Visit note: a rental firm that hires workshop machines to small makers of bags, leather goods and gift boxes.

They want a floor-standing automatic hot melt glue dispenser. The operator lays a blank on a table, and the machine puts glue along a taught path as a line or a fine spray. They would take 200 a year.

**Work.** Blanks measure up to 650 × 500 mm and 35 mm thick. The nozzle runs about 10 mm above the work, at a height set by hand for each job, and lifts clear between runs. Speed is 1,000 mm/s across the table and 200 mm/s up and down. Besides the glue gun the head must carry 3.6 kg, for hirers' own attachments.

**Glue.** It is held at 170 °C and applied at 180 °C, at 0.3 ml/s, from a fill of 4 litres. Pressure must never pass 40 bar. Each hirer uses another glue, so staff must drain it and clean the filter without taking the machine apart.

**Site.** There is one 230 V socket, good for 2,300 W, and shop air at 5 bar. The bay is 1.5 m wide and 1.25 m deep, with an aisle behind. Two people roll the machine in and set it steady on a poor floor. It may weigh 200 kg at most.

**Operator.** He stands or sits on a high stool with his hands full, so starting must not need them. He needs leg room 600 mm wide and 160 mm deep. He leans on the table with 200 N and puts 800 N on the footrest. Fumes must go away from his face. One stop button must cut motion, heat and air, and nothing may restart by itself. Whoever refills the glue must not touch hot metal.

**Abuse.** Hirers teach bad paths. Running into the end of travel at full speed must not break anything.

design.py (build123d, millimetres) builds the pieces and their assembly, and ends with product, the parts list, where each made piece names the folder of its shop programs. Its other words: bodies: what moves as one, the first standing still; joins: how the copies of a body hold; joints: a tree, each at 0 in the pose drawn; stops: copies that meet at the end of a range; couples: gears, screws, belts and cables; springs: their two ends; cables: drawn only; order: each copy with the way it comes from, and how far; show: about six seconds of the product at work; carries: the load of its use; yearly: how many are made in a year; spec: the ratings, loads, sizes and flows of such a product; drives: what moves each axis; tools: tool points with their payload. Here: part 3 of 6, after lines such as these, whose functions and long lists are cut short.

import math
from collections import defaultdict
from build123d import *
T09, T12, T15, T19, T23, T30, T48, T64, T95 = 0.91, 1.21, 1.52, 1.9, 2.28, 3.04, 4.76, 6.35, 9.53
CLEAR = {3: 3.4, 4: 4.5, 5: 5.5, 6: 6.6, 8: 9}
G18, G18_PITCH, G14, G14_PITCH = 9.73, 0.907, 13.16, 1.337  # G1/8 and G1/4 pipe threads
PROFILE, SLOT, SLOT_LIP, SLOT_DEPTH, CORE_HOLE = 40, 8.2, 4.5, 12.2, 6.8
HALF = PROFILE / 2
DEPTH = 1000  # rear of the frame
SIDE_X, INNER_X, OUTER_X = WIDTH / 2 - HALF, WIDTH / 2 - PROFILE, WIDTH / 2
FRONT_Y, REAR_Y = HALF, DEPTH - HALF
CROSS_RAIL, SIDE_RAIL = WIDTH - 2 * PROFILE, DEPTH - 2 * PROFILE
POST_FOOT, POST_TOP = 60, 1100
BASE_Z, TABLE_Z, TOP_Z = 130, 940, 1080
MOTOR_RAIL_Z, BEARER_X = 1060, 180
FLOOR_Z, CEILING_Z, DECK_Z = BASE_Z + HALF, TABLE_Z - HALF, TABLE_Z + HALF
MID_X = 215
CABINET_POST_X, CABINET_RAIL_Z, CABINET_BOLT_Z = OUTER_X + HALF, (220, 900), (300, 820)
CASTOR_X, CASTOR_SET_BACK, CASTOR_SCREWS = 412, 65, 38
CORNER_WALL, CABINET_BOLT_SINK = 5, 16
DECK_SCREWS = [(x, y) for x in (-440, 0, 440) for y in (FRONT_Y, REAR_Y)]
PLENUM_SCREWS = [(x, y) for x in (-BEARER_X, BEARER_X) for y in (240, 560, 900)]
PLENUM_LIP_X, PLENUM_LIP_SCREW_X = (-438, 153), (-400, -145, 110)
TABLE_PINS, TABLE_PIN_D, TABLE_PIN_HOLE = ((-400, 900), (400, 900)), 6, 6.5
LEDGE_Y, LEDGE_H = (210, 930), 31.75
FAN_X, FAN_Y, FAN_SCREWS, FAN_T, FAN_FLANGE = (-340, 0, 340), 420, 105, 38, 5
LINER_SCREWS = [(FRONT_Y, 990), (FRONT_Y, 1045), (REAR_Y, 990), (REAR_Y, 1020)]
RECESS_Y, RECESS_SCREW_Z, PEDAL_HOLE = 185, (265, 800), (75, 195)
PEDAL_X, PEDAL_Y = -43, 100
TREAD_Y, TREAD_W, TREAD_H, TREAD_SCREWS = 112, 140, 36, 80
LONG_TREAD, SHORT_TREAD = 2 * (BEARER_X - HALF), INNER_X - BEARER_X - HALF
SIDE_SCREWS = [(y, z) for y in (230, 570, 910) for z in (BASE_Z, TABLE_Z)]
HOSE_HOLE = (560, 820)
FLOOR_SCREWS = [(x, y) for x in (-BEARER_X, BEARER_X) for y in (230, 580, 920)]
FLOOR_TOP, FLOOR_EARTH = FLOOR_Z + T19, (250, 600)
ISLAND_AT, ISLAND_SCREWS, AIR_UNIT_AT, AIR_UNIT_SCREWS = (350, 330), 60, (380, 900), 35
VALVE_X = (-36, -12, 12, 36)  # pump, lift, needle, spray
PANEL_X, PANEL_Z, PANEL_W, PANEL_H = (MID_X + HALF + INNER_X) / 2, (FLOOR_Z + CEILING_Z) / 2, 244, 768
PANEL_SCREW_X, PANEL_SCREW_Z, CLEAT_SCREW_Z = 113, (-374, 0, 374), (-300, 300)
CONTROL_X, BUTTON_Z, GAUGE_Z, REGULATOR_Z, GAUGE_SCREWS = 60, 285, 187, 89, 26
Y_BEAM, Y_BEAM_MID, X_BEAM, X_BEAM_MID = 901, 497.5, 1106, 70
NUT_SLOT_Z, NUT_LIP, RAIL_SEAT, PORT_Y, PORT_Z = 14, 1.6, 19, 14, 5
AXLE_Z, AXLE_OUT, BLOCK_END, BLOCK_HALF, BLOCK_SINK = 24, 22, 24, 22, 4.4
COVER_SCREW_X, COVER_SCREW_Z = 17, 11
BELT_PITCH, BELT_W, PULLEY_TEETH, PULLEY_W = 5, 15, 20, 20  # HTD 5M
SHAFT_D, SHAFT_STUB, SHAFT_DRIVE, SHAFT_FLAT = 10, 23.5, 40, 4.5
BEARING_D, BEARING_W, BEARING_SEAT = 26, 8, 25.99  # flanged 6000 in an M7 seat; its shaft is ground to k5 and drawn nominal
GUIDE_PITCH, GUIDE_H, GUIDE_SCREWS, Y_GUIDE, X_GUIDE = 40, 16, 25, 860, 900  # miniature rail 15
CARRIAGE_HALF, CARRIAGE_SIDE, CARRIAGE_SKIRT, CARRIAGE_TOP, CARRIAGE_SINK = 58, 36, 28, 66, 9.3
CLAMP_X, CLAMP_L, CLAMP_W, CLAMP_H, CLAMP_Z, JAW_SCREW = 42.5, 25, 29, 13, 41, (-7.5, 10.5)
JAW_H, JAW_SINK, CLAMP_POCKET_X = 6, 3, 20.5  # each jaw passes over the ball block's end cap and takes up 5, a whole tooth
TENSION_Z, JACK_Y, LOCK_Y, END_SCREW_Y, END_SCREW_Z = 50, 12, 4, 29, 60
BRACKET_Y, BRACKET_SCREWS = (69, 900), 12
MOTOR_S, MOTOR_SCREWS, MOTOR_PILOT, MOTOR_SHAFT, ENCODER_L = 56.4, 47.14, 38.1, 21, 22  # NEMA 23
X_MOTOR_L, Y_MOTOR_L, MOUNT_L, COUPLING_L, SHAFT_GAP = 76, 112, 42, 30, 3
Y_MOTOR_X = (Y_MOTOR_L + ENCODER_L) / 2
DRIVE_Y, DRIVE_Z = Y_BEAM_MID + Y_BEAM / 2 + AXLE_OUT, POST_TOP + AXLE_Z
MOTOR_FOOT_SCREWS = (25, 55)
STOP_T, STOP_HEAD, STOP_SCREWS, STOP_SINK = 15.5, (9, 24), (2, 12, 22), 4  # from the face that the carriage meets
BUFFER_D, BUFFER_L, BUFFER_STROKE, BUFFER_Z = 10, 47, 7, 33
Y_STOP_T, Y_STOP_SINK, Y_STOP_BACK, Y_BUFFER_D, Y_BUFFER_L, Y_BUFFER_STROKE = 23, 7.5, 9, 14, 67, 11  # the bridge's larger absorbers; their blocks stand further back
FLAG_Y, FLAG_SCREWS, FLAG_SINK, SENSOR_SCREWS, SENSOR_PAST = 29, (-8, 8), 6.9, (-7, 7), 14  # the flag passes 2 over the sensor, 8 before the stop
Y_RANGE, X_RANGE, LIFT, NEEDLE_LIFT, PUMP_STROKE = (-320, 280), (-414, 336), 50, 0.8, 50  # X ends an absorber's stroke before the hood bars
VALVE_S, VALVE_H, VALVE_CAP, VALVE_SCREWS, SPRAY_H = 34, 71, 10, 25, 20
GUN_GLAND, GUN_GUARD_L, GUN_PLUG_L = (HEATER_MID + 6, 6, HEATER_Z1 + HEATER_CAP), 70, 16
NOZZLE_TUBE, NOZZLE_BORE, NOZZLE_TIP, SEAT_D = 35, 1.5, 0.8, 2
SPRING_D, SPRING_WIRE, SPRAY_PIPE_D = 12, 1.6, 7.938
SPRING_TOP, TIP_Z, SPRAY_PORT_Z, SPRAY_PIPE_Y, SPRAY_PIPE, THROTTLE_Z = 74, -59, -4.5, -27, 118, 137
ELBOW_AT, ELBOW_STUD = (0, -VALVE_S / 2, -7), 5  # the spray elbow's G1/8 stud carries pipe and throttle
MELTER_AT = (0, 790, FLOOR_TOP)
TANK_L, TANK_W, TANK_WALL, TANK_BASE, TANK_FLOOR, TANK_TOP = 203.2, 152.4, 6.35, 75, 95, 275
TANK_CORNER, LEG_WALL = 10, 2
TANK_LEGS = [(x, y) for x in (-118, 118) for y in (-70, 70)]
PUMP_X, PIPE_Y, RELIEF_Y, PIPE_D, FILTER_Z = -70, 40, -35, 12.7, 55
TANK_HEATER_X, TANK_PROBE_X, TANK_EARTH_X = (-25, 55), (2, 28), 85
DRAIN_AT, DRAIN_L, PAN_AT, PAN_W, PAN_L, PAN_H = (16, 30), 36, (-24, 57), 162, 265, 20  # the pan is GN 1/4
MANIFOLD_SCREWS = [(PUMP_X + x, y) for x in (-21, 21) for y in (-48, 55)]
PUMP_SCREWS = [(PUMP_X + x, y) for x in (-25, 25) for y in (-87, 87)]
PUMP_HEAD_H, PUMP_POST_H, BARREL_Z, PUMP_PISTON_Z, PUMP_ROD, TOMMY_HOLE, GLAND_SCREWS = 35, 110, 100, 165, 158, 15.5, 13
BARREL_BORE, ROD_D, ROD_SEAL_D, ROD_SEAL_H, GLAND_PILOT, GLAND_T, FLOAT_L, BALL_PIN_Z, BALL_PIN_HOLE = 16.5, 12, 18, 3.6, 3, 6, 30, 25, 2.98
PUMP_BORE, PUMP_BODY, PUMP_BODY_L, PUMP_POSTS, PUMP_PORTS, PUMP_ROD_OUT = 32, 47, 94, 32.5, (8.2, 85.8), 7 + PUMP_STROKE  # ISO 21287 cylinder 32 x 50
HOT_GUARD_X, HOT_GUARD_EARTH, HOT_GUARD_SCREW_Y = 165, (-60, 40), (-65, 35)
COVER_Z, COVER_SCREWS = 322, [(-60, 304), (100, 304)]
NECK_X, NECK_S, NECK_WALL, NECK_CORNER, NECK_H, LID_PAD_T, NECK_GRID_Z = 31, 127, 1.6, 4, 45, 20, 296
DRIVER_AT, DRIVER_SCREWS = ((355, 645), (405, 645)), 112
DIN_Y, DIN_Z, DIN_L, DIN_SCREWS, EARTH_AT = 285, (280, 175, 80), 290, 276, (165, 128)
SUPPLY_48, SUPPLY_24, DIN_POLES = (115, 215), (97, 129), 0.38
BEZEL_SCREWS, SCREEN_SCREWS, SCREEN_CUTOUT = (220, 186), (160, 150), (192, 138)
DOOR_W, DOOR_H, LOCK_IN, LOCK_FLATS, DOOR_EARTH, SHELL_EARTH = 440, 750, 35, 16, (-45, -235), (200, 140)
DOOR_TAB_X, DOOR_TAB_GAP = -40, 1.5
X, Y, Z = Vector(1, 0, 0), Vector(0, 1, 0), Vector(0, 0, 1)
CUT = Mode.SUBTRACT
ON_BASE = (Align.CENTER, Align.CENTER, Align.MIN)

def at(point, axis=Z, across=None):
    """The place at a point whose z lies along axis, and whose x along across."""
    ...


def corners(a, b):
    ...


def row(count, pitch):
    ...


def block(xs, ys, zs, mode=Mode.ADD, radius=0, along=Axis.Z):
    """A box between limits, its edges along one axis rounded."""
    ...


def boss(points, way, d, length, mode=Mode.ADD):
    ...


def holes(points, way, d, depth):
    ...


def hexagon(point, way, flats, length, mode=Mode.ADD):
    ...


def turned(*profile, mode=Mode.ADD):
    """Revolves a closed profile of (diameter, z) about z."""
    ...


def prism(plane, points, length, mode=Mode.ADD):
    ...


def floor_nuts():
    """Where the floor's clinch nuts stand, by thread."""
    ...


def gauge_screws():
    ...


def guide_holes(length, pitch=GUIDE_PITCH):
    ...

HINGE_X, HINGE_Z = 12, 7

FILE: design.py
def make_pump_cylinder():
    half = PUMP_BODY / 2
    with BuildPart() as body:
        block((-half, half), (-half, half), (0, PUMP_BODY_L), radius=5)
        holes([(0, 0, 16)], Z, PUMP_BORE, 12 + PUMP_STROKE)
        holes([(0, 0, 0)], Z, 12.1, 16)
        holes([(x, y, 0) for x, y in corners(PUMP_POSTS, PUMP_POSTS)], Z, 5.1, PUMP_BODY_L)
        holes([(0, -half, z) for z in PUMP_PORTS], Y, G18, 7.5)
    return body.part


def make_pump_cylinder_rod():
    end = -PUMP_ROD_OUT
    with BuildPart() as rod:
        turned((0, end + 14), (8, end + 14), (8, end), (12, end), (12, 16), (PUMP_BORE - 0.1, 16), (PUMP_BORE - 0.1, 28), (0, 28))
        for s in (-1, 1):  # spanner flats
            block((s * 5, s * 7), (-6, 6), (end, end + 6), CUT)
    return rod.part


# ---------------------------------------------------------------- bought air and glue parts

def make_push_fitting(thread, stud, flats, tube):
    with BuildPart() as fitting:
        hexagon((0, 0, 0), Z, flats, 8)
        turned((0, -stud), (thread, -stud), (thread, 1), (flats - 1, 1), (flats - 1, 17), (flats - 3, 17), (flats - 3, 19), (flats, 19), (flats, 21), (0, 21))
        Hole(tube / 2 - 0.8)
        holes([(0, 0, 21)], -Z, tube, 12)
    return fitting.part


def make_air_elbow():
    with BuildPart() as elbow:
        hexagon((0, 0, 0), Z, 8, 6)
        turned((0, -4), (5, -4), (5, 1), (7.5, 1), (7.5, 8), (9, 8), (9, 19), (6, 21), (0, 21))
        boss([(0, 0, 14)], Y, 8.5, 17)
        holes([(0, 0, -4)], Z, 2, 20)
        holes([(0, 17, 14)], -Y, 4, 12)
        holes([(0, 17, 14)], -Y, 1.8, 17)
    return elbow.part


UNION_AT, UNION_WAY, UNION_L = Vector(-74, 416, 1186), Vector(0.25, 0.25, 1).normalized(), 38
AIR_INLET_END, SWIVEL_L = Vector(-53, 0, 55), 21


def make_tube_union():
    with BuildPart() as union:
        turned((2.5, 0), (10, 0), (10, 1.5), (7, 1.5), (7, 3), (9, 3), (9, 14), (7, 16), (12, 20), (12, UNION_L - 3), (9, UNION_L - 3), (9, UNION_L - 1.5),
               (12.5, UNION_L - 1.5), (12.5, UNION_L), (2.5, UNION_L))
    return union.part


def make_pipe_plug():
    with BuildPart() as plug:
        boss([(0, 0, 0)], -Z, G18, 7)
        hexagon((0, 0, 0), -Z, 5, 4, CUT)
    return plug.part


def make_hose_nipple():  # G1/4 to 9/16-18 flare
    with BuildPart() as nipple:
        hexagon((0, 0, 0), Z, 19, 8)
        turned((0, -10), (G14, -10), (G14, 1), (14.3, 1), (14.3, 20), (9, 24), (0, 24))
        Hole(3)
    return nipple.part


def make_glue_swivel():
    with BuildPart() as swivel:
        turned((0, -7), (G18, -7), (G18, 1), (12, 1), (12, SWIVEL_L - 3), (9, SWIVEL_L), (0, SWIVEL_L))
        for z, flats, high in ((0, 17, 5), (7, 14, 8)):
            hexagon((0, 0, z), Z, flats, high)
        Hole(2)
    return swivel.part


def make_nozzle_tube():
    with BuildPart() as tube:
        turned((NOZZLE_TIP, 0), (2.5, 0), (2.5, NOZZLE_TUBE), (NOZZLE_BORE, NOZZLE_TUBE), (NOZZLE_BORE, 4), (NOZZLE_TIP, 3))
    return tube.part


def make_air_inlet():
    """Its length keeps the block's heat from the air tube."""
    knees = [Vector(7, 0, 0), Vector(-36, 0, 0), AIR_INLET_END - Z * 28, AIR_INLET_END]
    slant = (knees[2] - knees[1]).normalized()
    with BuildPart() as inlet:
        for a, b in zip(knees, knees[1:]):
            boss([a], b - a, G18, (b - a).length)
        with Locations(*knees[1:3]):
            Sphere(6)
        for start, way, flats, long in (((0, 0, 0), -X, 14, 6), ((-12, 0, 0), -X, 17, 13), (knees[1] + slant * 9, slant, 15, 15), (knees[2] + Z * 10, Z, 11, 9)):
            hexagon(start, way, flats, long)
        for a, b in zip(knees, knees[1:]):
            holes([a], b - a, 4, (b - a).length)
        with Locations(*knees[1:3]):
            Sphere(3, mode=CUT)
    return inlet.part


def make_spray_elbow():
    corner, reach = Vector(0, SPRAY_PIPE_Y, ELBOW_AT[2]), ELBOW_AT[1] - SPRAY_PIPE_Y + ELBOW_STUD
    with BuildPart() as elbow:
        block((-6, 6), (SPRAY_PIPE_Y - 6, -VALVE_S / 2), (-15.5, 2), radius=2)
        hexagon((0, SPRAY_PIPE_Y, 2), Z, 12, 12)
        boss([corner], Y, G18, reach)
        holes([(0, SPRAY_PIPE_Y, -2)], Z, SPRAY_PIPE_D, 16)
        holes([corner - Z * 2], Z, 4, 12)
        holes([corner], Y, 3, reach)
    return elbow.part


def make_spray_throttle():
    with BuildPart() as throttle:
        turned((SPRAY_PIPE_D, -33), (13, -33), (13, -18), (20, -16), (20, 18), (12, 20), (12, 36), (4, 36), (4, -21), (SPRAY_PIPE_D, -21))
        boss([(0, -6, 0)], -Y, 14, 10)
        with BuildSketch(Plane.XZ.offset(14)):
            Circle(19.5)
            with PolarLocations(21, 12):
                Circle(3, mode=CUT)
        extrude(amount=12)
        boss([(0, -26, 0)], -Y, 24, 3)
    return throttle.part


def make_lead_gland():
    with BuildPart() as gland:
        hexagon((0, 0, 0), Z, 10, 6)
        turned((0, -5), (8, -5), (8, 14), (7, 15), (7, GUN_GUARD_L), (0, GUN_GUARD_L))
        Hole(2.6)
    return gland.part


def make_gun_plug():
    with BuildPart() as half:
        turned((5.2, 0), (9, 0), (13, 3), (13, GUN_PLUG_L), (12, GUN_PLUG_L), (12, GUN_PLUG_L + 7), (0, GUN_PLUG_L + 7), (0, 4), (5.2, 4))
    return half.part


def make_gun_socket():
    with BuildPart() as half:
        turned((12, 0), (15, 0), (15, 9), (12, 10), (8, GUN_PLUG_L), (0, GUN_PLUG_L), (0, 8), (12, 8))
    return half.part


LASER_AT, LASER_WAY = Vector(43, -62, 2), Vector(math.sin(math.radians(20)), 0, math.cos(math.radians(20)))


def make_laser_arm():
    knee = Vector(24, 0, 0)
    with BuildPart() as arm:
        boss([(-8, 0, 0)], X, 5, 30)
        hexagon((0, 0, 0), X, 8, 6)
        with Locations(knee):
            Sphere(8)
        boss([knee], Z, 4, 12)
        block((17, 31), (-2.5, 2.5), (11, 19), radius=2, along=Axis.Y)  # wing screw
        boss([knee], LASER_AT - knee, 7, (LASER_AT - knee).length)
        boss([LASER_AT - LASER_WAY * 18], LASER_WAY, 16, 36)
        boss([LASER_AT - LASER_WAY * 6], Y.cross(LASER_WAY), 5, 11)  # clamp screw
        holes([LASER_AT - LASER_WAY * 18], LASER_WAY, 10, 36)
    return arm.part


def make_relief_valve():
    with BuildPart() as valve:
        hexagon((0, 0, 0), Z, 14, 40)
        boss([(0, 0, 0)], -Z, G18, 7)
        holes([(0, 0, -7)], Z, 5, 14)
        holes([(-10, 0, 14)], X, 4, 20)
    return valve.part


def make_drain_valve():  # drawn shut
    with BuildPart() as valve:
        hexagon((0, 0, 0), -Z, 19, DRAIN_L)
        boss([(0, 0, 0)], Z, G14, 10)
        boss([(0, 0, -DRAIN_L / 2)], Y, 10, 16)
        block((-5, 5), (13.5, 16), (-DRAIN_L / 2 - 0.7, 0.7 - DRAIN_L / 2), CUT)
        holes([(0, 0, 10)], -Z, 8, 22)
        holes([(0, 0, -DRAIN_L)], Z, 8, 12)
    return valve.part


def make_drip_pan():
    with BuildPart() as pan:
        block(row(2, PAN_W), row(2, PAN_L), (0, PAN_H), radius=20)
        block(row(2, PAN_W - 1.6), row(2, PAN_L - 1.6), (0.8, PAN_H), CUT, 19.2)
    return pan.part


def make_floating_joint():
    with BuildPart() as joint:
        hexagon((0, 0, 0), Z, 13, 12)
        turned((0, 12), (22, 12), (22, FLOAT_L), (8, FLOAT_L), (8, FLOAT_L + 12), (0, FLOAT_L + 12))
        holes([(0, 0, 0)], Z, 8, 14)
    return joint.part


def make_tank_probe():
    with BuildPart() as probe:
        turned((0, -25), (4, -25), (4, -8), (6, -8), (6, 15), (0, 15))
        hexagon((0, 0, 0), Z, 10, 5)
    return probe.part


def make_tank_thermostat():
    with BuildPart() as thermostat:
        turned((0, -6), (4, -6), (4, 0), (16, 0), (16, 15), (0, 15))
        hexagon((0, 0, 0), Z, 17, 4)
    return thermostat.part


def make_tank_jacket():
    with BuildPart() as jacket:
        with BuildSketch():
            RectangleRounded(TANK_L + 20, TANK_W + 20, 20)
            RectangleRounded(TANK_L, TANK_W, TANK_CORNER, mode=CUT)
        extrude(amount=TANK_TOP - T95 - TANK_FLOOR - 14)
    return jacket.part


def make_lid_knob():
    with BuildPart() as knob:
        turned((5, 0), (16, 0), (14, 14), (32, 20), (32, 26), (24, 30), (0, 30), (0, 13), (5, 13))
    return knob.part


def make_regulator():
    with BuildPart() as regulator:
        block((-21, 21), (-21, 21), (-52, -T15), radius=5)
        turned((0, -T15), (33, -T15), (33, 12), (27, 12), (27, 16), (29, 16), (27, 52), (24, 54), (0, 54))
        holes([(15 * math.cos(k * math.pi / 6), 15 * math.sin(k * math.pi / 6), 24) for k in range(12)], Z, 3.6, 30)  # flutes of the knob
        for s in (-1, 1):  # G1/4 ports
            holes([(s * 21, 0, -34)], X * -s, G14, 10)
        boss([(0, 0, -34)], Y, 10, 36)
    return regulator.part


def make_regulator_nut():
    with BuildPart() as nut:
        turned((33, 0), (46, 0), (46, 7), (41, 10), (33, 10))
    return nut.part


def make_gauge_case():
    with BuildPart() as case:
        turned((0, -44), (11, -44), (11, -24), (42, -24), (42, 0), (60, 0), (60, 1.5), (45, 1.5), (45, 7), (43, 9), (40, 9), (40, 7), (38, 7), (38, 3), (2, 3), (2, 0), (0, 0))
        holes([(x, y, 0) for x, y in gauge_screws()], Z, CLEAR[3], 1.5)
    return case.part


def make_gauge_dial():
    with BuildPart() as dial:
        turned((3, 0), (38, 0), (38, 2), (3, 2))
        with BuildSketch(Plane.XY.offset(2)):
            with PolarLocations(16, 11, -45, 297):
                Rectangle(3, 0.7)
        extrude(amount=-0.4, mode=CUT)
    return dial.part


def make_gauge_pointer():
    with BuildPart() as pointer:
        with BuildSketch():
            Polygon((-9, -1), (14, -0.4), (14, 0.4), (-9, 1), align=None, rotation=225)
            Circle(2.2)
        extrude(amount=0.5)
        boss([(0, 0, 0)], -Z, 2, 5)
    return pointer.part


def make_valve_island():
    with BuildPart() as island:
        block((-68, 68), (-30, 30), (0, 6))
        block((-52, 52), (-30, 30), (0, 26))
        for x, outlets in zip(VALVE_X, ((-16, 4), (-16, 4), (4,), (4,))):
            block((x - 9, x + 9), (-34, 62), (26, 54), radius=2)
            boss([(x, y, 54) for y in outlets], Z, 11, 16)
        boss([(-52, -16, 16)], -X, 14, 12)  # main feed
        boss([(52, s * 14, 16) for s in (-1, 1)], X, 11, 12)  # on to the regulators
        boss([(VALVE_X[k], -34, 40) for k in (0, 3)], -Y, 11, 12)  # back from them
        holes([(s * ISLAND_SCREWS, 0, 0) for s in (-1, 1)], Z, CLEAR[4], 6)
    return island.part


def make_air_unit():
    with BuildPart() as unit:
        block((-44, 44), (-36, 20), (0, 6))
        block((-24, 24), (-36, -32), (0, 150))
        block((-22, 22), (-32, 66), (110, 150), radius=4)
        turned((0, 24), (10, 24), (12, 34), (36, 44), (38, 110), (0, 110))  # filter bowl
        block((-14, 14), (26, 58), (150, 190), radius=3)  # coil of the dump valve
        boss([(0, 66, 130)], Y, 16, 44)  # G1/4 inlet for 8 mm tube
        holes([(s * AIR_UNIT_SCREWS, 0, 0) for s in (-1, 1)], Z, CLEAR[4], 6)
    return unit.part


# ---------------------------------------------------------------- bought electric parts

def make_button_collar():
    with BuildPart() as collar:
        turned((0, -18), (22, -18), (22, 0), (29, 0), (29, 8), (27, 10), (0, 10))
    return collar.part


def make_start_cap():
    with BuildPart() as cap:
        turned((0, 10), (23, 10), (23, 12), (21, 13), (0, 13))
    return cap.part


def make_stop_cap():
    with BuildPart() as cap:
        turned((0, 10), (20, 10), (20, 18), (36, 19), (36, 29), (0, 29))
        fillet(cap.edges().filter_by(GeomType.CIRCLE).sort_by(Axis.Z)[-1], 5)
    return cap.part


def make_contact_block(wide, high, deep):
    with BuildPart() as contacts:
        boss([(0, 0, 0)], -Z, 29, 10)
        block((-wide / 2, wide / 2), (-high / 2, high / 2), (-deep, -10), radius=3)
        holes([(0, 0, 0)], -Z, 22, 19)
    return contacts.part


def make_switch_front():
    with BuildPart() as front:
        block((-32, 32), (-36, 36), (0, 8), radius=6)
        block((-28, 28), (-32, 32), (7, 8), CUT, 4)
        boss([(0, 0, -18)], Z, 22, 18)
        block((-1.45, 1.45), (0, 12.7), (-1, 0))
        boss([(0, 0, 7)], Z, 32, 9)
        prism(Plane.XY.offset(16).rotated((0, 0, 20)), [(-6, 15), (-3, -32), (3, -32), (6, 15)], 14)
    return front.part


def make_switch_dial():
    with BuildPart() as dial:
        block((-28, 28), (-32, 32), (7, 8), radius=4)
        holes([(0, 0, 7)], Z, 32, 1)
    return dial.part


def make_screen_case():
    with BuildPart() as case:
        block((-102, 102), (-81, 81), (0, 8), radius=5)
        chamfer(case.faces().sort_by(Axis.Z)[-1].edges(), 2)
        block((-95, 95), (-68, 68), (-32, 0), radius=3)
        block((-92, 92), (-70, 70), (7, 8), CUT)
        block((-92, -76), (-2, 34), (7, 8.5))  # USB flap
        holes([(x, y, 0) for x, y in corners(*SCREEN_SCREWS)], Z, 3, 6)
    return case.part


def make_screen_foil():
    with BuildPart() as foil:
        block((-92, 92), (-70, 70), (7, 8))
        block((-92, -76), (-2, 34), (7, 8), CUT)
        block((-68, 68), (-48, 50), (7, 8), CUT)
    return foil.part


def make_screen_glass():
    with BuildPart() as glass:
        block((-68, 68), (-48, 50), (7, 7.8))
    return glass.part


def make_pedal_base():
    with BuildPart() as base:
        block((-35, 35), (-48, 50), (0, 12), radius=6)
        boss([(0, 50, 7)], Y, 9, 6)
    return base.part


def make_pedal_treadle():
    with BuildPart() as treadle:
        prism(Plane.YZ.offset(-39), [(-52, 12), (50, 12), (50, 26), (-52, 32)], 78)
        fillet(treadle.edges().filter_by(Axis.Z), 9)
        fillet(treadle.faces().sort_by(Axis.Z)[-1].edges(), 3)
        for x in row(9, 7):
            prism(Plane.YZ.offset(x - 1), [(-44, 30), (40, 25), (40, 27.4), (-44, 32.4)], 2)
    return treadle.part


def make_fan_frame():
    """The air leaves at the top, through the struts and the guard rings."""
    with BuildPart() as frame:
        for z in (0, FAN_T - FAN_FLANGE):
            block((-60, 60), (-60, 60), (z, z + FAN_FLANGE), radius=6)
        boss([(0, 0, 0)], Z, 119, FAN_T)
        holes([(0, 0, 0)], Z, 115.6, FAN_T)
        block((-59, 59), (-3, 3), (34, FAN_T))
        block((-3, 3), (-59, 59), (34, FAN_T))
        boss([(0, 0, 32)], Z, 50, 6)
        for d in (64, 81, 98):
            turned((d, 36), (d + 4, 36), (d + 4, FAN_T), (d, FAN_T))
        holes([(x, y, 0) for x, y in corners(FAN_SCREWS, FAN_SCREWS)], Z, 4.3, FAN_T)
    return frame.part


def make_fan_impeller():
    with BuildPart() as impeller:
        boss([(0, 0, 4)], Z, 50, 28)
        with Locations(*[Rot(0, 0, 72 * k) * Pos(38, 0, 18) * Rot(40, 0, 0) for k in range(5)]):
            Box(34, 32, 1.5)
    return impeller.part


def make_mains_inlet():
    with BuildPart() as inlet:
        block((-26, 26), (-16, 16), (0, 3), radius=4)
        block((-16, 16), (-12, 12), (-26, 0), radius=2)
        block((-14, 14), (-10, 10), (-18, 3), CUT, 2)
        for x, y in ((-6.5, -4), (6.5, -4), (0, 4)):
            block((x - 2.4, x + 2.4), (y - 1, y + 1), (-34, -3))
        holes([(x, 0, 0) for x in row(2, 42)], Z, CLEAR[3], 3)
    return inlet.part


def make_driver():
    with BuildPart() as driver:
        block((-17, 17), (-61, 61), (0, 3))
        block((-17, 17), (-51, 51), (0, 75))
        for y in (-34, 0, 34):  # plugs: motor and supply, encoder, signals
            block((-6, 6), (y - 14, y + 14), (75, 85))
        holes([(0, y, 0) for y in row(2, DRIVER_SCREWS)], Z, CLEAR[4], 3)
    return driver.part


def make_supply(wide, long, screws, d, deep):
    with BuildPart() as supply:
        Box(wide, long, 30, align=ON_BASE)
        block((4 - wide / 2, wide / 2 - 4), (-long / 2, 14 - long / 2), (16, 30), CUT)  # terminals
        for x in row(8, 10):
            block((x - 2, x + 2), (-30, 45), (28, 30), CUT)
        holes([(x, y, 0) for x, y in corners(*screws)], Z, d, deep)
    return supply.part


def make_din_rail():  # EN 60715, 35 x 7.5
    side = [(13.5, 0), (13.5, 6.5), (17.5, 6.5), (17.5, 7.5), (12.5, 7.5), (12.5, 1)]
    with BuildPart() as rail:
        prism(Plane.YZ.offset(-DIN_L / 2), side + [(-y, z) for y, z in side[::-1]], DIN_L)
        holes([(x, 0, 0) for x in row(2, DIN_SCREWS)], Z, CLEAR[4], 1)
    return rail.part


def make_din_unit(wide, high, deep, poles):
    with BuildPart() as unit:
        block((-wide / 2, wide / 2), (-high / 2, high / 2), (4, deep - 16))
        block((-wide / 2, wide / 2), (-high / 4, high / 4), (4, deep))
        block((-wide / 2, wide / 2), (-17.5, 17.5), (6.5, 7.5), CUT)
        block((-wide / 2, wide / 2), (-16, 16), (4, 6.5), CUT)
        holes([(x, s * DIN_POLES * high, deep - 16) for x in row(poles, wide / poles) for s in (-1, 1)], -Z, 4.5, 4)
    return unit.part


def make_ring_terminal(screw):
    with BuildPart() as terminal:
        boss([(0, 0, 0)], Z, 9, 0.8)
        block((0, 12), (-2, 2), (0, 0.8))
        block((9, 18), (-2.5, 2.5), (0, 5), radius=2, along=Axis.X)
        holes([(0, 0, 0)], Z, screw + 0.3, 0.8)
    return terminal.part


def make_earth_block():
    with BuildPart() as terminal:
        block((-5, 5), (-6.5, 8), (0, 6), radius=0.5)
        Hole(2.5)
        holes([(0, 5.5, 6)], -Z, 1.6, 4)
    return terminal.part


# ---------------------------------------------------------------- places and order of assembly

PLACES, BODIES, JOINS, JOINTS, STOPS = defaultdict(list), defaultdict(list), [], [], []


class Bench:
    """A sub-assembly with a frame of its own. It notes where each copy goes, on which body, and the way it comes in."""

    def __init__(self, frame=Location(), body="frame"):
        self.frame, self.body, self.steps = frame, body, []

    def point(self, p):
        return (self.frame * Pos(Vector(p))).position

    def way(self, way):
        return [round(v, 4) for v in self.point(way) - self.frame.position]

    def note(self, piece, place=Location(), body=None):
        PLACES[piece].append(self.frame * place)
        name = f"{piece}-{len(PLACES[piece])}"
        BODIES[body or self.body].append(name)
        return name

    def step(self, names, way, travel=40):
        self.steps.append({"put": names, "in_place": way} if isinstance(way, str) else {"put": names, "from": self.way(way), "travel": travel})
        return names

    def put(self, piece, place=Location(), way=Z, travel=40, body=None, **joins):
        """One copy; press="Post-1" and the like name its joins."""
        name = self.step([self.note(piece, place, body)], way, travel)[0]
        JOINS.extend([name, other, kind] for kind, other in joins.items())
        return name

    def many(self, piece, points, way, travel=40, **joins):
        names = self.step([self.note(piece, at(p, way)) for p in points], way, travel)
        JOINS.extend([name, other, kind] for name in names for kind, other in joins.items())
        return names

    def unit(self, pieces, place=Location(), way=Z, travel=60):
        """The parts of one bought unit; (piece, body) for a part that moves."""
        return self.step([self.note(p, place) if isinstance(p, str) else self.note(p[0], place, p[1]) for p in pieces], way, travel)

    def screws(self, size, points, way, clear=3):
        return self.many(size.replace(" M", " screw M"), points, way, int(size.rpartition("x")[2]) + clear)

    def bolt(self, size, grip, points, way, profile, clear=3):
        """Screws through a grip into nuts that were slid into the profile; the points lie on its face."""
        nut, lip = ("Hammer nut M4", NUT_LIP) if "M4" in size else (f"Slot nut {size.split()[1][:2]}", SLOT_LIP)
        profile.nuts.extend(self.note(nut, at(Vector(p) - way * lip, way, profile.along)) for p in points)
        return self.screws(size, [Vector(p) + way * grip for p in points], way, clear)

    def mount(self, other, way=Z, travel=60):
        name = f"with {next(s['put'][0] for s in other.steps if s.get('put')).lstrip('@')}"
        self.steps.append({"group": name, "steps": other.steps})
        self.step(["@" + name], way, travel)

    def detour(self, *moves):
        """The last step comes in by several moves, given from its place outward."""
        self.steps[-1] = {"put": self.steps[-1]["put"], "path": [list(move) for move in moves]}


def profile(piece, middle, along, across=None, end_screws=True):
    """A rail with its slot nuts, and the end screws whose heads slide into the slots of its neighbours."""
    rail = Bench()
    rail.name, rail.along = rail.put(piece, at(middle, along, across)), along
    rail.nuts = rail.step([], along, 950)
    for s in (-1, 1) * end_screws:
        rail.screws("Button M8x20", [Vector(middle) + along * s * ((CROSS_RAIL if along == X else SIDE_RAIL) / 2 + SLOT_LIP)], along * s)
    return rail


def ladder(z):
    """Front and rear rail with two bearers between them."""
    frame = Bench()
    frame.front, frame.rear = (profile("Cross rail", (0, y, z), X, Y) for y in (FRONT_Y, REAR_Y))
    frame.bearer = {s: profile("Side rail", (s * BEARER_X, DEPTH / 2, z), Y) for s in (-1, 1)}
    frame.mount(frame.front)
    for s in (-1, 1):
        frame.mount(frame.bearer[s], X * s, 340)
    frame.mount(frame.rear, X, 720)
    return frame


def belt_end(frame, body, turning, driven=0, motor=False):
    """An end block with its pulley; driven: the side on which the shaft stands out."""
    end = Bench(frame, body)
    housing = end.put("End block")
    end.pulley = end.put("Pulley", at((0, 0, 0), Y), -X, 50, turning)
    end.shaft = end.put("Drive shaft" if driven else "Idler shaft", at((0, 0, 0), Y * (driven or 1)), Y * (driven or 1), 70, turning)
    end.put("Set screw M4x8", at((-SHAFT_FLAT - 8, 0, 0), -X), -X, 20, turning)
    for s in (-1, 1):
        if s != (driven or 1):
            end.put("Pulley spacer", at((0, s * PULLEY_W / 2, 0), Y * s), Y * s, body=turning)
        outer, inner = end.unit(["Bearing outer ring", ("Bearing inner ring", turning)], at((0, s * (BLOCK_HALF - BEARING_W), 0), Y * s), Y * s)
        JOINS.extend([[outer, housing, "press"], [inner, end.shaft, "press"]])
        if motor and s == driven:
            end.put("Motor mount", at((0, BLOCK_HALF, 0), Y), Y)
            end.screws("Cap M4x30", [(x, BLOCK_HALF + MOUNT_L - 20, z) for x, z in corners(2 * COVER_SCREW_X, 2 * COVER_SCREW_Z)], Y)
            coupling = end.put("Coupling", at((0, SHAFT_DRIVE + (SHAFT_GAP - COUPLING_L) / 2, 0), Y), Y, 50, turning, clamp=end.shaft)
            rotor = end.unit(["X motor", ("X motor rotor", turning)], at((0, BLOCK_HALF + MOUNT_L, 0), -Y), Y)[1]
            JOINS.append([coupling, rotor, "clamp"])
            end.screws("Cap M4x12", [(x, BLOCK_HALF + MOUNT_L + 5, z) for x, z in corners(MOTOR_SCREWS, MOTOR_SCREWS)], Y, X_MOTOR_L + ENCODER_L)
        else:
            end.put("Bearing cover", at((0, s * BLOCK_HALF, 0), Y * s, X * -s), Y * s)
            end.screws("Button M4x10", [(x, s * (BLOCK_HALF + T15), -COVER_SCREW_Z) for x in (-COVER_SCREW_X, COVER_SCREW_X)], Y * s)
    return end


def belt_module(axis, frame, body, moving, idler, driven, slide, flag):
    """Beam, ball rail, two pulleys, belt and carriage; slide: where the carriage stands; flag: the side of the home sensor, if it has one."""
    length, guide, guide_mid = (X_BEAM, X_GUIDE, -X_BEAM_MID) if axis == "X" else (Y_BEAM, Y_GUIDE, 0)
    module, saddle = Bench(frame, body), Bench(frame * Pos(slide, 0, 0), moving)
    saddle.steps = module.steps
    module.put(f"{axis} beam")
    module.nuts, module.along = module.step([], X, length), Vector(module.way(X))
    module.put(f"{axis} guide rail", Pos(guide_mid, 0, RAIL_SEAT))
    module.screws("Cap M3x10", [(guide_mid + x, 0, RAIL_SEAT + 5.5) for x in guide_holes(guide)], Z)
    saddle.put(f"{axis} guide block", Pos(0, 0, RAIL_SEAT), X, length / 2 + 80)
    for s in (-1, 1):
        place = frame * at((s * (length / 2 + AXLE_OUT), 0, AXLE_Z), Z, X * s)
        end = belt_end(place, body, f"{axis} drive", driven, axis == "X") if s > 0 else belt_end(place, body, idler)
        module.mount(end, X * s)
        module.screws("Cap M4x50", [(s * (length / 2 + AXLE_OUT + BLOCK_END - BLOCK_SINK), y, PORT_Z) for y in (-PORT_Y, PORT_Y)], X * s)
        module.shaft = end.shaft
    clamps = [at((s * CLAMP_X, 0, CLAMP_Z), Z, X * s) for s in (-1, 1)]
    module.put(f"{axis} belt", at((0, -BELT_W / 2, AXLE_Z), Y), "threaded")
    for s, place in zip((-1, 1), clamps):
        saddle.put("Belt jaw", place)
        module.steps.insert(-1, module.steps.pop())  # the jaws go in before the belt
    for s, place in zip((-1, 1), clamps):
        saddle.put("Belt clamp", place)
        saddle.screws("Cap M3x16", [(s * (CLAMP_X + JAW_SCREW[0]), y, CLAMP_Z + CLAMP_H - JAW_SINK) for y in row(2, 2 * JAW_SCREW[1])], Z)
    module.carriage = saddle.put(f"{axis} carriage")
    saddle.screws("Cap M3x25", [(x, y, CARRIAGE_TOP - CARRIAGE_SINK) for x, y in corners(GUIDE_SCREWS, GUIDE_SCREWS)], Z, 12)
    if flag:
        saddle.many("Home flag", [(0, flag * FLAG_Y, CARRIAGE_SKIRT)], -Z)
        saddle.screws("Countersunk M3x8", [(x, flag * FLAG_Y, CARRIAGE_SKIRT - T30 + 0.09) for x in FLAG_SCREWS], -Z)
    for s in (-1, 1):  # two screws push each clamp inward and tension the belt, two lock it; with the plate off, the clamp slides out
        face = s * (CARRIAGE_HALF + T30)
        saddle.put("Tension plate", at((s * CARRIAGE_HALF, 0, 0), Z, X * s), X * s, 10)
        saddle.screws("Button M3x10", [(face, y, END_SCREW_Z) for y in (-END_SCREW_Y, END_SCREW_Y)], X * s)
        saddle.screws("Cap M3x12", [(s * (CLAMP_X + CLAMP_L / 2 + 12), y, TENSION_Z) for y in (-JACK_Y, JACK_Y)], X * s)
        saddle.screws("Cap M3x16", [(face, y, TENSION_Z) for y in (-LOCK_Y, LOCK_Y)], X * s)
    return module


def end_stop(bench, module, face, toward, out, screw, sheets=0, heavy=False):
    """A shock absorber that the carriage's skirt meets at face, in a block in the module's side slot; heavy: the larger one for the bridge."""
    holder, absorber, nut = ("Y end stop", "Y stop buffer", "Y buffer nut") if heavy else ("End stop", "Stop buffer", "Buffer nut")
    t, sink, back = (Y_STOP_T, Y_STOP_SINK, Y_STOP_BACK) if heavy else (STOP_T, STOP_SINK, 0)
    seat = face + toward * back
    stop = Bench(bench.frame * at(seat + out * (sheets + t / 2), Z, toward), bench.body)
    stop.put(holder)
    buffer = stop.put(absorber, at((-back, 0, BUFFER_Z), X), X)
    stop.put(nut, at((STOP_HEAD[1], 0, BUFFER_Z), X), X, 60)
    bench.mount(stop, out, 80)
    bench.bolt(screw, t - sink + sheets, [seat + toward * a + Z * NUT_SLOT_Z for a in STOP_SCREWS], out, module, 70)
    return buffer


def fit_fan(bench, place, wall, turn=Location()):
    """A fan on a sheet, bolted through one flange."""
    fan = Bench(bench.frame * place)
    fan.steps = bench.steps
    fan.unit(["Fan frame", "Fan impeller"], turn)
    for x, y in corners(FAN_SCREWS, FAN_SCREWS):
        fan.put("Nyloc nut M4", Pos(x, y, FAN_FLANGE))
        fan.detour(fan.way((x / 4, y / 4, 0)), fan.way(Z * 80))
    fan.screws("Button M4x12", [(x, y, -wall) for x, y in corners(FAN_SCREWS, FAN_SCREWS)], -Z)


def earth_stud(bench, place, host, wall):
    """A stud pressed into a sheet, on a bare spot; gives the last corner and the end of its lead."""
    stud = Bench(bench.frame * place, bench.body)
    stud.steps = bench.steps
    stud.put("Earth stud", Pos(0, 0, -wall), -Z, 15, press=host)
    for piece, z in (("Toothed washer", 0), ("Earth terminal", 0.5), ("Nyloc nut M4", 1.3)):
        stud.put(piece, Pos(0, 0, z), Z, 20)
    return [stud.point((x, 0, 2.5)) for x in (45, 18)]

def hinged_door(bench, name, piece, frame, wide, high, lap, wall):
    """The pin halves are welded to the wall at once; the door with its lock is hung on them later."""
    pins, door = Bench(frame), Bench(frame, name)
    pins.steps, spots, lock = bench.steps, [Pos(0, y, 0) for y in row(2, high - 160)], Pos(LOCK_IN - wide, 0, 0)
    leaf = door.put(piece)
    for spot in spots:
        pins.put("Hinge pin half", spot, weld=wall)
        door.put("Hinge door half", spot, weld=leaf)
    door.put("Door tab", Pos(DOOR_TAB_X, high / 2 - lap - DOOR_TAB_GAP, 0), -Z, weld=leaf)
    detent = door.step([door.note("Lock body", lock), door.note("Lock core", lock, f"{name} lock")], Z)
    door.put("Lock nut", lock * Rot(180, 0, 0), -Z)
    door.lock = lock
    JOINTS.append({"name": name, "type": "hinge", "on": "frame", "moves": name, "at": door.point((HINGE_X, 0, HINGE_Z)), "axis": [0, 0, 1],
                   "range": [0, 180], "after": {f"{name} lock": 90}, "holds_by": "hand", "lifts_off": True})
    JOINTS.append({"name": f"{name} lock", "type": "hinge", "on": name, "moves": f"{name} lock", "at": door.point(lock.position), "axis": door.way(Z),
                   "range": [0, 90], "holds_by": detent})
    return door


def hang(bench, door):
    """The door is lowered onto its pins wide open, and gets its lock's tongue before it is shut."""
    bench.mount(door)
    bench.detour(Z * 20, door.way(Z * 60))
    bench.steps[-1]["turn"] = {"at": list(door.point((HINGE_X, 0, HINGE_Z))), "axis": [0, 0, 1], "angle": 90}
    door.steps = bench.steps
    door.put("Lock tongue", door.lock, -Z, body=f"{door.body} lock")
    door.put("Button screw M4x10", door.lock * at((0, 0, -16.2), -Z), -Z, body=f"{door.body} lock")


# Frame
shop = Bench()
base, table = ladder(BASE_Z), ladder(TABLE_Z)
side = {(s, z): profile("Side rail", (s * SIDE_X, DEPTH / 2, z), Y) for z in (BASE_Z, TABLE_Z, TOP_Z) for s in (-1, 1)}
motor_rail = profile("Cross rail", (0, REAR_Y, MOTOR_RAIL_Z), X, Y)
middle = profile("Middle post", (MID_X, FRONT_Y, FLOOR_Z), Z, end_screws=False)
low_slots, high_slots = Bench(), Bench()  # nuts in the posts, under and over the table
low_slots.along = high_slots.along = Z
shop.mount(base)
post = {(s, y): shop.put("Post", Pos(s * SIDE_X, y, POST_FOOT), Z, 120) for s in (-1, 1) for y in (FRONT_Y, REAR_Y)}
for s in (-1, 1):
    shop.mount(side[s, BASE_Z], Z, 1020)
low_slots.nuts = shop.step([], Z, 1000)
shop.mount(middle)
shop.mount(table, Z, 220)
for s in (-1, 1):
    shop.mount(side[s, TABLE_Z], Z, 220)
high_slots.nuts = shop.step([], Z, 150)
for rail in (motor_rail, side[-1, TOP_Z], side[1, TOP_Z]):
    shop.mount(rail, Z, 90)
for x, along, upright in ((-INNER_X, X, low_slots), (MID_X - HALF, -X, middle)):
    for z, up, rail in ((FLOOR_Z, Z, base.front), (CEILING_Z, -Z, table.front)):
        corner = Vector(x, FRONT_Y, z)
        shop.put("Corner bracket", at(corner, up, along), -Y, 60)
        shop.bolt("Button M8x16", CORNER_WALL, [corner + along * 24], up, rail, 40)
        shop.bolt("Button M8x16", CORNER_WALL, [corner + up * 24], along, upright, 40)
for y, inward, rail in ((FRONT_Y, Y, base.front), (REAR_Y, -Y, base.rear)):
    for s in (-1, 1):
        seat = Vector(s * CASTOR_X, y, BASE_Z - HALF)
        shop.put("Castor plate", at(seat, Z, inward.cross(Z)), -Z)
        shop.bolt("Button M8x20", T95, [seat + X * x for x in row(2, 2 * CASTOR_SCREWS)], -Z, rail)
        trail = Vector(0.5, -0.87, 0) if (s, y) == (1, FRONT_Y) else -inward
        shop.unit(["Castor fork", "Castor wheel"], at(seat + inward * CASTOR_SET_BACK - Z * T95, Z, trail), -Z, 30)
        shop.many("Nyloc nut M12", [seat + inward * CASTOR_SET_BACK], Z)
        foot = Bench(Pos(s * SIDE_X, y, 0))
        foot.unit(["Foot stud", "Foot base"])
        foot.put("Thin nut M12", Pos(0, 0, POST_FOOT - 6), Z, 50)
        shop.mount(foot, -Z, 40)

# The side frame that carries the cabinet
carrier = Bench()
cabinet_rail = {z: profile("Side rail", (CABINET_POST_X, DEPTH / 2, z), Y) for z in CABINET_RAIL_Z}
cabinet_post = [carrier.put("Cabinet post", Pos(CABINET_POST_X, FRONT_Y, POST_FOOT))]
for z in CABINET_RAIL_Z:
    carrier.mount(cabinet_rail[z], Z, CEILING_Z + PROFILE - z)
cabinet_post.append(carrier.put("Cabinet post", Pos(CABINET_POST_X, REAR_Y, POST_FOOT), Z, 900))
for name, y in zip(cabinet_post, (FRONT_Y, REAR_Y)):
    carrier.put("Post cap", Pos(CABINET_POST_X, y, CEILING_Z), press=name)
shop.mount(carrier, X)
shop.bolt("Cap M8x35", PROFILE - CABINET_BOLT_SINK, [(OUTER_X, y, z) for y in (FRONT_Y, REAR_Y) for z in CABINET_BOLT_Z], X, low_slots)

# Slot strips: the profile, the strip's length, its middle on the profile's axis, the way the slot faces, the way it runs
POST_MID = (POST_FOOT + POST_TOP) / 2
for host, length, centre, out, along in [
        *[(post[s, y], 1040, (s * SIDE_X, y, POST_MID), -Y if y == FRONT_Y else Y, Z) for s, y in post],
        *[(post[-1, y], 1040, (-SIDE_X, y, POST_MID), -X, Z) for y in (FRONT_Y, REAR_Y)],
        *[(side[-1, z].name, 920, (-SIDE_X, DEPTH / 2, z), -X, Y) for z in (BASE_Z, TABLE_Z, TOP_Z)],
        *[(rail.name, 960, (0, FRONT_Y, z), -Y, X) for rail, z in ((base.front, BASE_Z), (table.front, TABLE_Z))],
        *[(side[s, TOP_Z].name, 770, (s * SIDE_X, sum(BRACKET_Y) / 2, TOP_Z), X * -s, Y) for s in (-1, 1)],
        (middle.name, 770, (MID_X, FRONT_Y, PANEL_Z), -Y, Z),
        (base.front.name, 590, ((MID_X - HALF - INNER_X) / 2, FRONT_Y, BASE_Z), Z, X),
        (cabinet_post[0], 860, (CABINET_POST_X, FRONT_Y, (POST_FOOT + CEILING_Z) / 2), -Y, Z)]:
    shop.put(f"Slot strip {length}", at(Vector(centre) + out * HALF, out, along), out, 15, snap=host)

# Recess, plenum, floor and side panels
for piece, left, long, rails in (("Short tread", -INNER_X, SHORT_TREAD, (side[-1, BASE_Z], base.bearer[-1])), ("Long tread", HALF - BEARER_X, LONG_TREAD, base.bearer.values())):
    shop.put(piece, Pos(left + long / 2, TREAD_Y, FLOOR_Z))
    for x, way, rail in zip((left, left + long), (X, -X), rails):
        shop.bolt("Button M5x14", T30, [(x, TREAD_Y + y, BASE_Z) for y in row(2, TREAD_SCREWS)], way, rail)
        shop.detour(way * long / 2, Z * -60)
recess = shop.put("Knee recess", Pos(0, 0, FLOOR_Z), Y, DEPTH)
shop.bolt("Button M5x12", T09, [(-INNER_X, FRONT_Y, z) for z in RECESS_SCREW_Z], X, low_slots)
shop.bolt("Button M5x12", T09, [(MID_X - HALF, FRONT_Y, z) for z in RECESS_SCREW_Z], -X, middle)
shop.many("Pedal gland", [(MID_X - HALF, *PEDAL_HOLE)], X)
shop.many("Gland nut", [(MID_X - HALF - T09, *PEDAL_HOLE)], -X)
mat = shop.put("Foot mat", Pos(0, 0, FLOOR_Z + T09), glue=recess)
JOINS.append([shop.unit(["Pedal base", "Pedal treadle"], Pos(PEDAL_X, PEDAL_Y, FLOOR_Z + T09 + 1))[0], mat, "rests"])
for s in (-1, 1):
    panel = shop.put("Side panel", Pos(s * INNER_X - T15 * (s > 0), 0, 0), X * -s)
    shop.put("Grommet" if s > 0 else "Blank grommet", at((s * (INNER_X - T15), *HOSE_HOLE), X * s), X * -s, 15, snap=panel)
    shop.put("Deck ledge", Pos(s * (INNER_X - T15 - T95 / 2), 0, DECK_Z - LEDGE_H / 2), X * -s)
    for z, screw, grip in ((BASE_Z, "Button M5x12", T15), (TABLE_Z, "Button M5x20", T15 + T95)):
        shop.bolt(screw, grip, [(s * INNER_X, y, h) for y, h in SIDE_SCREWS if h == z], X * -s, side[s, z], 50)
plenum = Bench(Pos(0, 0, CEILING_Z))
plenum.put("Plenum sheet")
for x in FAN_X:
    fit_fan(plenum, at((x, FAN_Y, -T15), -Z), T15)
shop.mount(plenum)
shop.detour(Y * 190, Z * -15, Y * 820)
floor = Bench(Pos(0, 0, FLOOR_Z))
sheet = floor.put("Floor sheet")
for d, points in floor_nuts().items():
    floor.many(f"Clinch nut M{d}", points, -Z, press=sheet)
floor_earth = earth_stud(floor, at((*FLOOR_EARTH, T19), Z, -Y), sheet, T19)
shop.mount(floor, Z)
for s in (-1, 1):
    shop.bolt("Button M5x12", T15, [(x, y, CEILING_Z) for x, y in PLENUM_SCREWS if x * s > 0], -Z, table.bearer[s])
    shop.bolt("Button M5x12", T19, [(x, y, FLOOR_Z) for x, y in FLOOR_SCREWS if x * s > 0], Z, base.bearer[s])
shop.bolt("Button M5x12", T15, [(x, FRONT_Y, CEILING_Z) for x in PLENUM_LIP_SCREW_X], -Z, table.front)
for piece, (x, y), spread in (("Valve island", ISLAND_AT, ISLAND_SCREWS), ("Air service unit", AIR_UNIT_AT, AIR_UNIT_SCREWS)):
    shop.put(piece, Pos(x, y, FLOOR_TOP))
    shop.screws("Button M4x12", [(x + s * spread, y, FLOOR_TOP + 6) for s in (-1, 1)], Z, 70)
FRAME_EARTH = Vector(SIDE_X, 150, FLOOR_Z)
shop.put("Contact washer", Pos(FRAME_EARTH))  # its teeth bite through the anodising
shop.put("Frame earth terminal", at(FRAME_EARTH + Z, Z, -Y))
shop.bolt("Button M5x12", 1.8, [FRAME_EARTH], Z, side[1, BASE_Z])

# Air panel
for x, way, upright in ((MID_X + HALF, X, middle), (INNER_X, -X, low_slots)):
    cleat = Bench(at((x, 0, PANEL_Z), way.cross(Y), way))
    cleat.many("Clinch nut M4", [(INNER_X - PANEL_X - PANEL_SCREW_X, T15 + T19, z) for z in PANEL_SCREW_Z], Y, press=cleat.put("Panel cleat"))
    shop.mount(cleat, -Y, 40)
    shop.bolt("Button M5x12", T19, [(x, FRONT_Y, PANEL_Z + z) for z in CLEAT_SCREW_Z], way, upright)
controls = Bench(Pos(PANEL_X, 0, PANEL_Z))
controls.many("Clinch nut M3", [(s * CONTROL_X + a, T15, GAUGE_Z + b) for s in (-1, 1) for a, b in gauge_screws()], Y, press=controls.put("Air panel"))
for x, button in ((-CONTROL_X, "Start"), (CONTROL_X, "Stop")):
    controls.unit([f"{button} collar", f"{button} cap"], at((x, 0, BUTTON_Z), -Y), -Y)
    controls.put(f"{button} contacts", at((x, T15, BUTTON_Z), -Y), Y)
    face = at((x, 0, GAUGE_Z), -Y)
    case, _, *pressed = controls.step([controls.note(f"Gauge {part}", face * Pos(0, 0, z)) for part, z in (("case", 0), ("dial", 3), ("pointer", 5), ("glass", 7))], -Y, 60)
    JOINS.extend([part, case, "press"] for part in pressed)
    controls.screws("Button M3x6", [(x + a, -1.5, GAUGE_Z + b) for a, b in gauge_screws()], -Y)
    regulator = Bench(controls.frame * at((x, 0, REGULATOR_Z), -Y))
    regulator.put("Regulator")
    for s in (-1, 1):
        regulator.many("Large air fitting", [(s * 21, 0, -34)], X * s)
    controls.mount(regulator, Y, 70)
    controls.put("Regulator nut", at((x, 0, REGULATOR_Z), -Y), -Y, 70)
shop.mount(controls, -Y, 80)
shop.screws("Button M4x6", [(PANEL_X + s * PANEL_SCREW_X, 0, PANEL_Z + z) for s in (-1, 1) for z in PANEL_SCREW_Z], -Y)

# Melter: TIG-welded tank, manifold with filter, piston pump
melter = Bench(Pos(*MELTER_AT))
wall = melter.put("Tank wall", Pos(0, 0, TANK_FLOOR), weld=melter.put("Tank base"))
flange = melter.put("Tank flange", Pos(0, 0, TANK_TOP - T95), weld=wall)
melter.put("Relief valve", Pos(PUMP_X, RELIEF_Y, TANK_FLOOR), Z, 200)
melter.many("Tank heater", [(x, -56, TANK_BASE + 10) for x in TANK_HEATER_X], Y, 150)
melter.put("Drain valve", Pos(*DRAIN_AT, TANK_BASE), -Z)
for piece, x in zip(("Tank probe", "Tank thermostat"), TANK_PROBE_X):
    melter.many(piece, [(x, 84, TANK_BASE + 10)], Y)
melter.screws("Set M3x4", [(x, 72, TANK_BASE - 0.25) for x in TANK_HEATER_X], -Z)
melter.many("Toothed washer", [(TANK_EARTH_X, 84, TANK_BASE + 10)], Y)
melter.many("Earth terminal", [(TANK_EARTH_X, 84.5, TANK_BASE + 10)], Y)
melter.screws("Button M4x8", [(TANK_EARTH_X, 85.3, TANK_BASE + 10)], Y)
manifold = Bench(melter.frame)
manifold.put("Manifold")
manifold.many("O-ring 9", [(PUMP_X, y, TANK_BASE - 0.575) for y in (PIPE_Y, RELIEF_Y)], Z)
manifold.many("Hose nipple", [(PUMP_X, -60, FILTER_Z)], -Y)
manifold.many("O-ring 22", [(PUMP_X, 84 - 0.575, FILTER_Z)], Y)
cartridge = Bench(melter.frame)
cartridge.many("Filter plug", [(PUMP_X, 84, FILTER_Z)], Y)
cartridge.put("Filter screen", at((PUMP_X, -8, FILTER_Z), Y), -Y)
manifold.mount(cartridge, Y, 100)
melter.mount(manifold, -Z)
melter.screws("Cap M5x50", [(x, y, TANK_BASE - 40) for x, y in MANIFOLD_SCREWS], -Z)
pipe = Bench(melter.frame * Pos(PUMP_X, PIPE_Y, TANK_FLOOR - 10))
pipe.put("Glue pipe")
for z in (4, TANK_TOP - TANK_FLOOR + 16):
    pipe.put("O-ring 10", Pos(0, 0, z), "opened")
melter.mount(pipe, Z, 200)
pump, plunger, barrel = (Bench(melter.frame * Pos(PUMP_X, 0, 0), body) for body in ("frame", "pump", "frame"))
HEAD_TOP = TANK_TOP + PUMP_HEAD_H
pump.put("Pump head", Pos(0, 0, TANK_TOP))
pump.many("Pipe plug", [(0, 96, TANK_TOP + 19)], Y)
pump.put("Rod seal", Pos(0, 0, HEAD_TOP - GLAND_PILOT - ROD_SEAL_H))
pump.put("Rod gland", Pos(0, 0, HEAD_TOP))
pump.screws("Button M4x12", [(s * GLAND_SCREWS, 0, HEAD_TOP + GLAND_T) for s in (-1, 1)], Z)
pump.many("Pump post", [(x, y, HEAD_TOP) for x, y in corners(PUMP_POSTS, PUMP_POSTS)], Z)
pump.unit(["Pump cylinder", ("Pump cylinder rod", "pump")], Pos(0, 0, HEAD_TOP + PUMP_POST_H))
pump.screws("Cap M5x100", [(x, y, HEAD_TOP + PUMP_POST_H + PUMP_BODY_L) for x, y in corners(PUMP_POSTS, PUMP_POSTS)], Z)
pump.many("Air fitting", [(0, -PUMP_BODY / 2, HEAD_TOP + PUMP_POST_H + z) for z in PUMP_PORTS], -Y)
pump.put("Floating joint", Pos(0, 0, HEAD_TOP + PUMP_POST_H - PUMP_ROD_OUT - FLOAT_L), body="pump")
pump.detour(Z * -13, Y * 60)
plunger.put("Pump piston", Pos(0, 0, PUMP_PISTON_Z))
plunger.put("Piston ball", Pos(0, 0, PUMP_PISTON_Z + 17.5))
plunger.put("Pump rod", Pos(0, 0, PUMP_PISTON_Z + 21.5))
pump.mount(plunger, -Z, 90)
barrel.put("Inlet ball", Pos(0, 0, BARREL_Z + 15.6), Z, 180)
barrel.put("Pump barrel", Pos(0, 0, BARREL_Z))
barrel.steps.reverse()
barrel.put("Ball pin", at((-14, 0, BARREL_Z + BALL_PIN_Z), X), X, press="Pump barrel-1")
pump.mount(barrel, -Z, 130)
melter.mount(pump, Z, 180)
melter.screws("Cap M5x45", [(x, y, HEAD_TOP) for x, y in PUMP_SCREWS], Z)
melter.put("Tank jacket", Pos(0, 0, TANK_FLOOR + 7), "wound", glue=wall)  # a mat wrapped round the tank, drawn without its seam
shop.many("Tank leg", [melter.point((x, y, 0)) for x, y in TANK_LEGS], Z)
shop.mount(melter, Z, 50)
shop.screws("Cap M5x100", [melter.point((x, y, TANK_FLOOR)) for x, y in TANK_LEGS], Z)
fence = Bench(melter.frame)
hot_guard = fence.put("Melter guard")
guard_earth = earth_stud(fence, at((HOT_GUARD_X - T12, *HOT_GUARD_EARTH), -X, -Y), hot_guard, T12)
for s in (-1, 1):
    fence.many("Clinch nut M4", [(s * (HOT_GUARD_X - T12), y, z) for y, z in COVER_SCREWS], X * -s, press=hot_guard)
shop.mount(fence)
shop.detour(Z * 10, Y * 330)
for s in (-1, 1):
    shop.bolt("Button M5x12", T19 + T12, [(s * BEARER_X, MELTER_AT[1] + y, FLOOR_Z) for y in HOT_GUARD_SCREW_Y], Z, base.bearer[s])
shroud = Bench(melter.frame)  # TIG-tacked
hot_cover = shroud.put("Melter cover")
shroud.put("Filling neck", Pos(NECK_X, 0, COVER_Z - NECK_H), -Z, weld=hot_cover)
shroud.put("Neck grid", Pos(NECK_X, 0, NECK_GRID_Z), -Z, weld="Filling neck-1")
shroud.put("Pump guard", Pos(PUMP_X, 0, COVER_Z + T12), weld=hot_cover)
shop.mount(shroud, Z, 250)
for s in (-1, 1):
    shop.screws("Button M4x8", [melter.point((s * (HOT_GUARD_X + T12), y, z)) for y, z in COVER_SCREWS], X * s)
lid = Bench(melter.frame * Pos(NECK_X, 0, COVER_Z + T12))
lid.put("Tank lid", rests=hot_cover)
lid.put("Lid knob", Pos(0, 0, T15))
lid.put("Lid pad", Pos(0, 0, -LID_PAD_T), -Z)
lid.put("Lid liner", Pos(0, 0, -LID_PAD_T - T15), -Z)
lid.screws("Button M5x35", [(0, 0, -LID_PAD_T - T15)], -Z)
shop.mount(lid)

# Table
deck = shop.put("Deck", Pos(0, 0, DECK_Z), -Y, DEPTH)
for y, rail in ((FRONT_Y, table.front), (REAR_Y, table.rear)):
    shop.bolt("Countersunk M5x16", T64 - 0.1, [(a, b, DECK_Z) for a, b in DECK_SCREWS if b == y], Z, rail)
for s in (-1, 1):
    shop.put("Side liner", Pos(s * INNER_X - T12 * (s > 0), 0, 0), -Y, DEPTH)
    shop.bolt("Button M5x12", T12, [(s * INNER_X, y, z) for y, z in LINER_SCREWS], X * -s, high_slots)
shop.many("Table pin", [(x, y, DECK_Z + 1) for x, y in TABLE_PINS], Z, press=deck)
shop.put("Table sheet", Pos(0, 0, DECK_Z + T64), rests=deck)
shop.detour(Z * 8, Y * -DEPTH)

# Y axis: the motor in the middle turns both modules
shop.put("Motor bracket", Pos(-Y_MOTOR_X, DRIVE_Y, DRIVE_Z))
shop.bolt("Button M5x12", T30, [(-Y_MOTOR_X - x, REAR_Y, MOTOR_RAIL_Z + HALF) for x in MOTOR_FOOT_SCREWS], Z, motor_rail)
rotor = shop.unit(["Y motor", ("Y motor rotor", "Y drive")], at((-Y_MOTOR_X, DRIVE_Y, DRIVE_Z), -X), X)[1]
shop.screws("Cap M4x14", [(5 - Y_MOTOR_X, DRIVE_Y + y, DRIVE_Z + z) for y, z in corners(MOTOR_SCREWS, MOTOR_SCREWS)], X, Y_MOTOR_L + ENCODER_L)
shop.many("Nyloc nut M4", [(-T30 - Y_MOTOR_X, DRIVE_Y + y, DRIVE_Z + z) for y, z in corners(MOTOR_SCREWS, MOTOR_SCREWS)], -X)
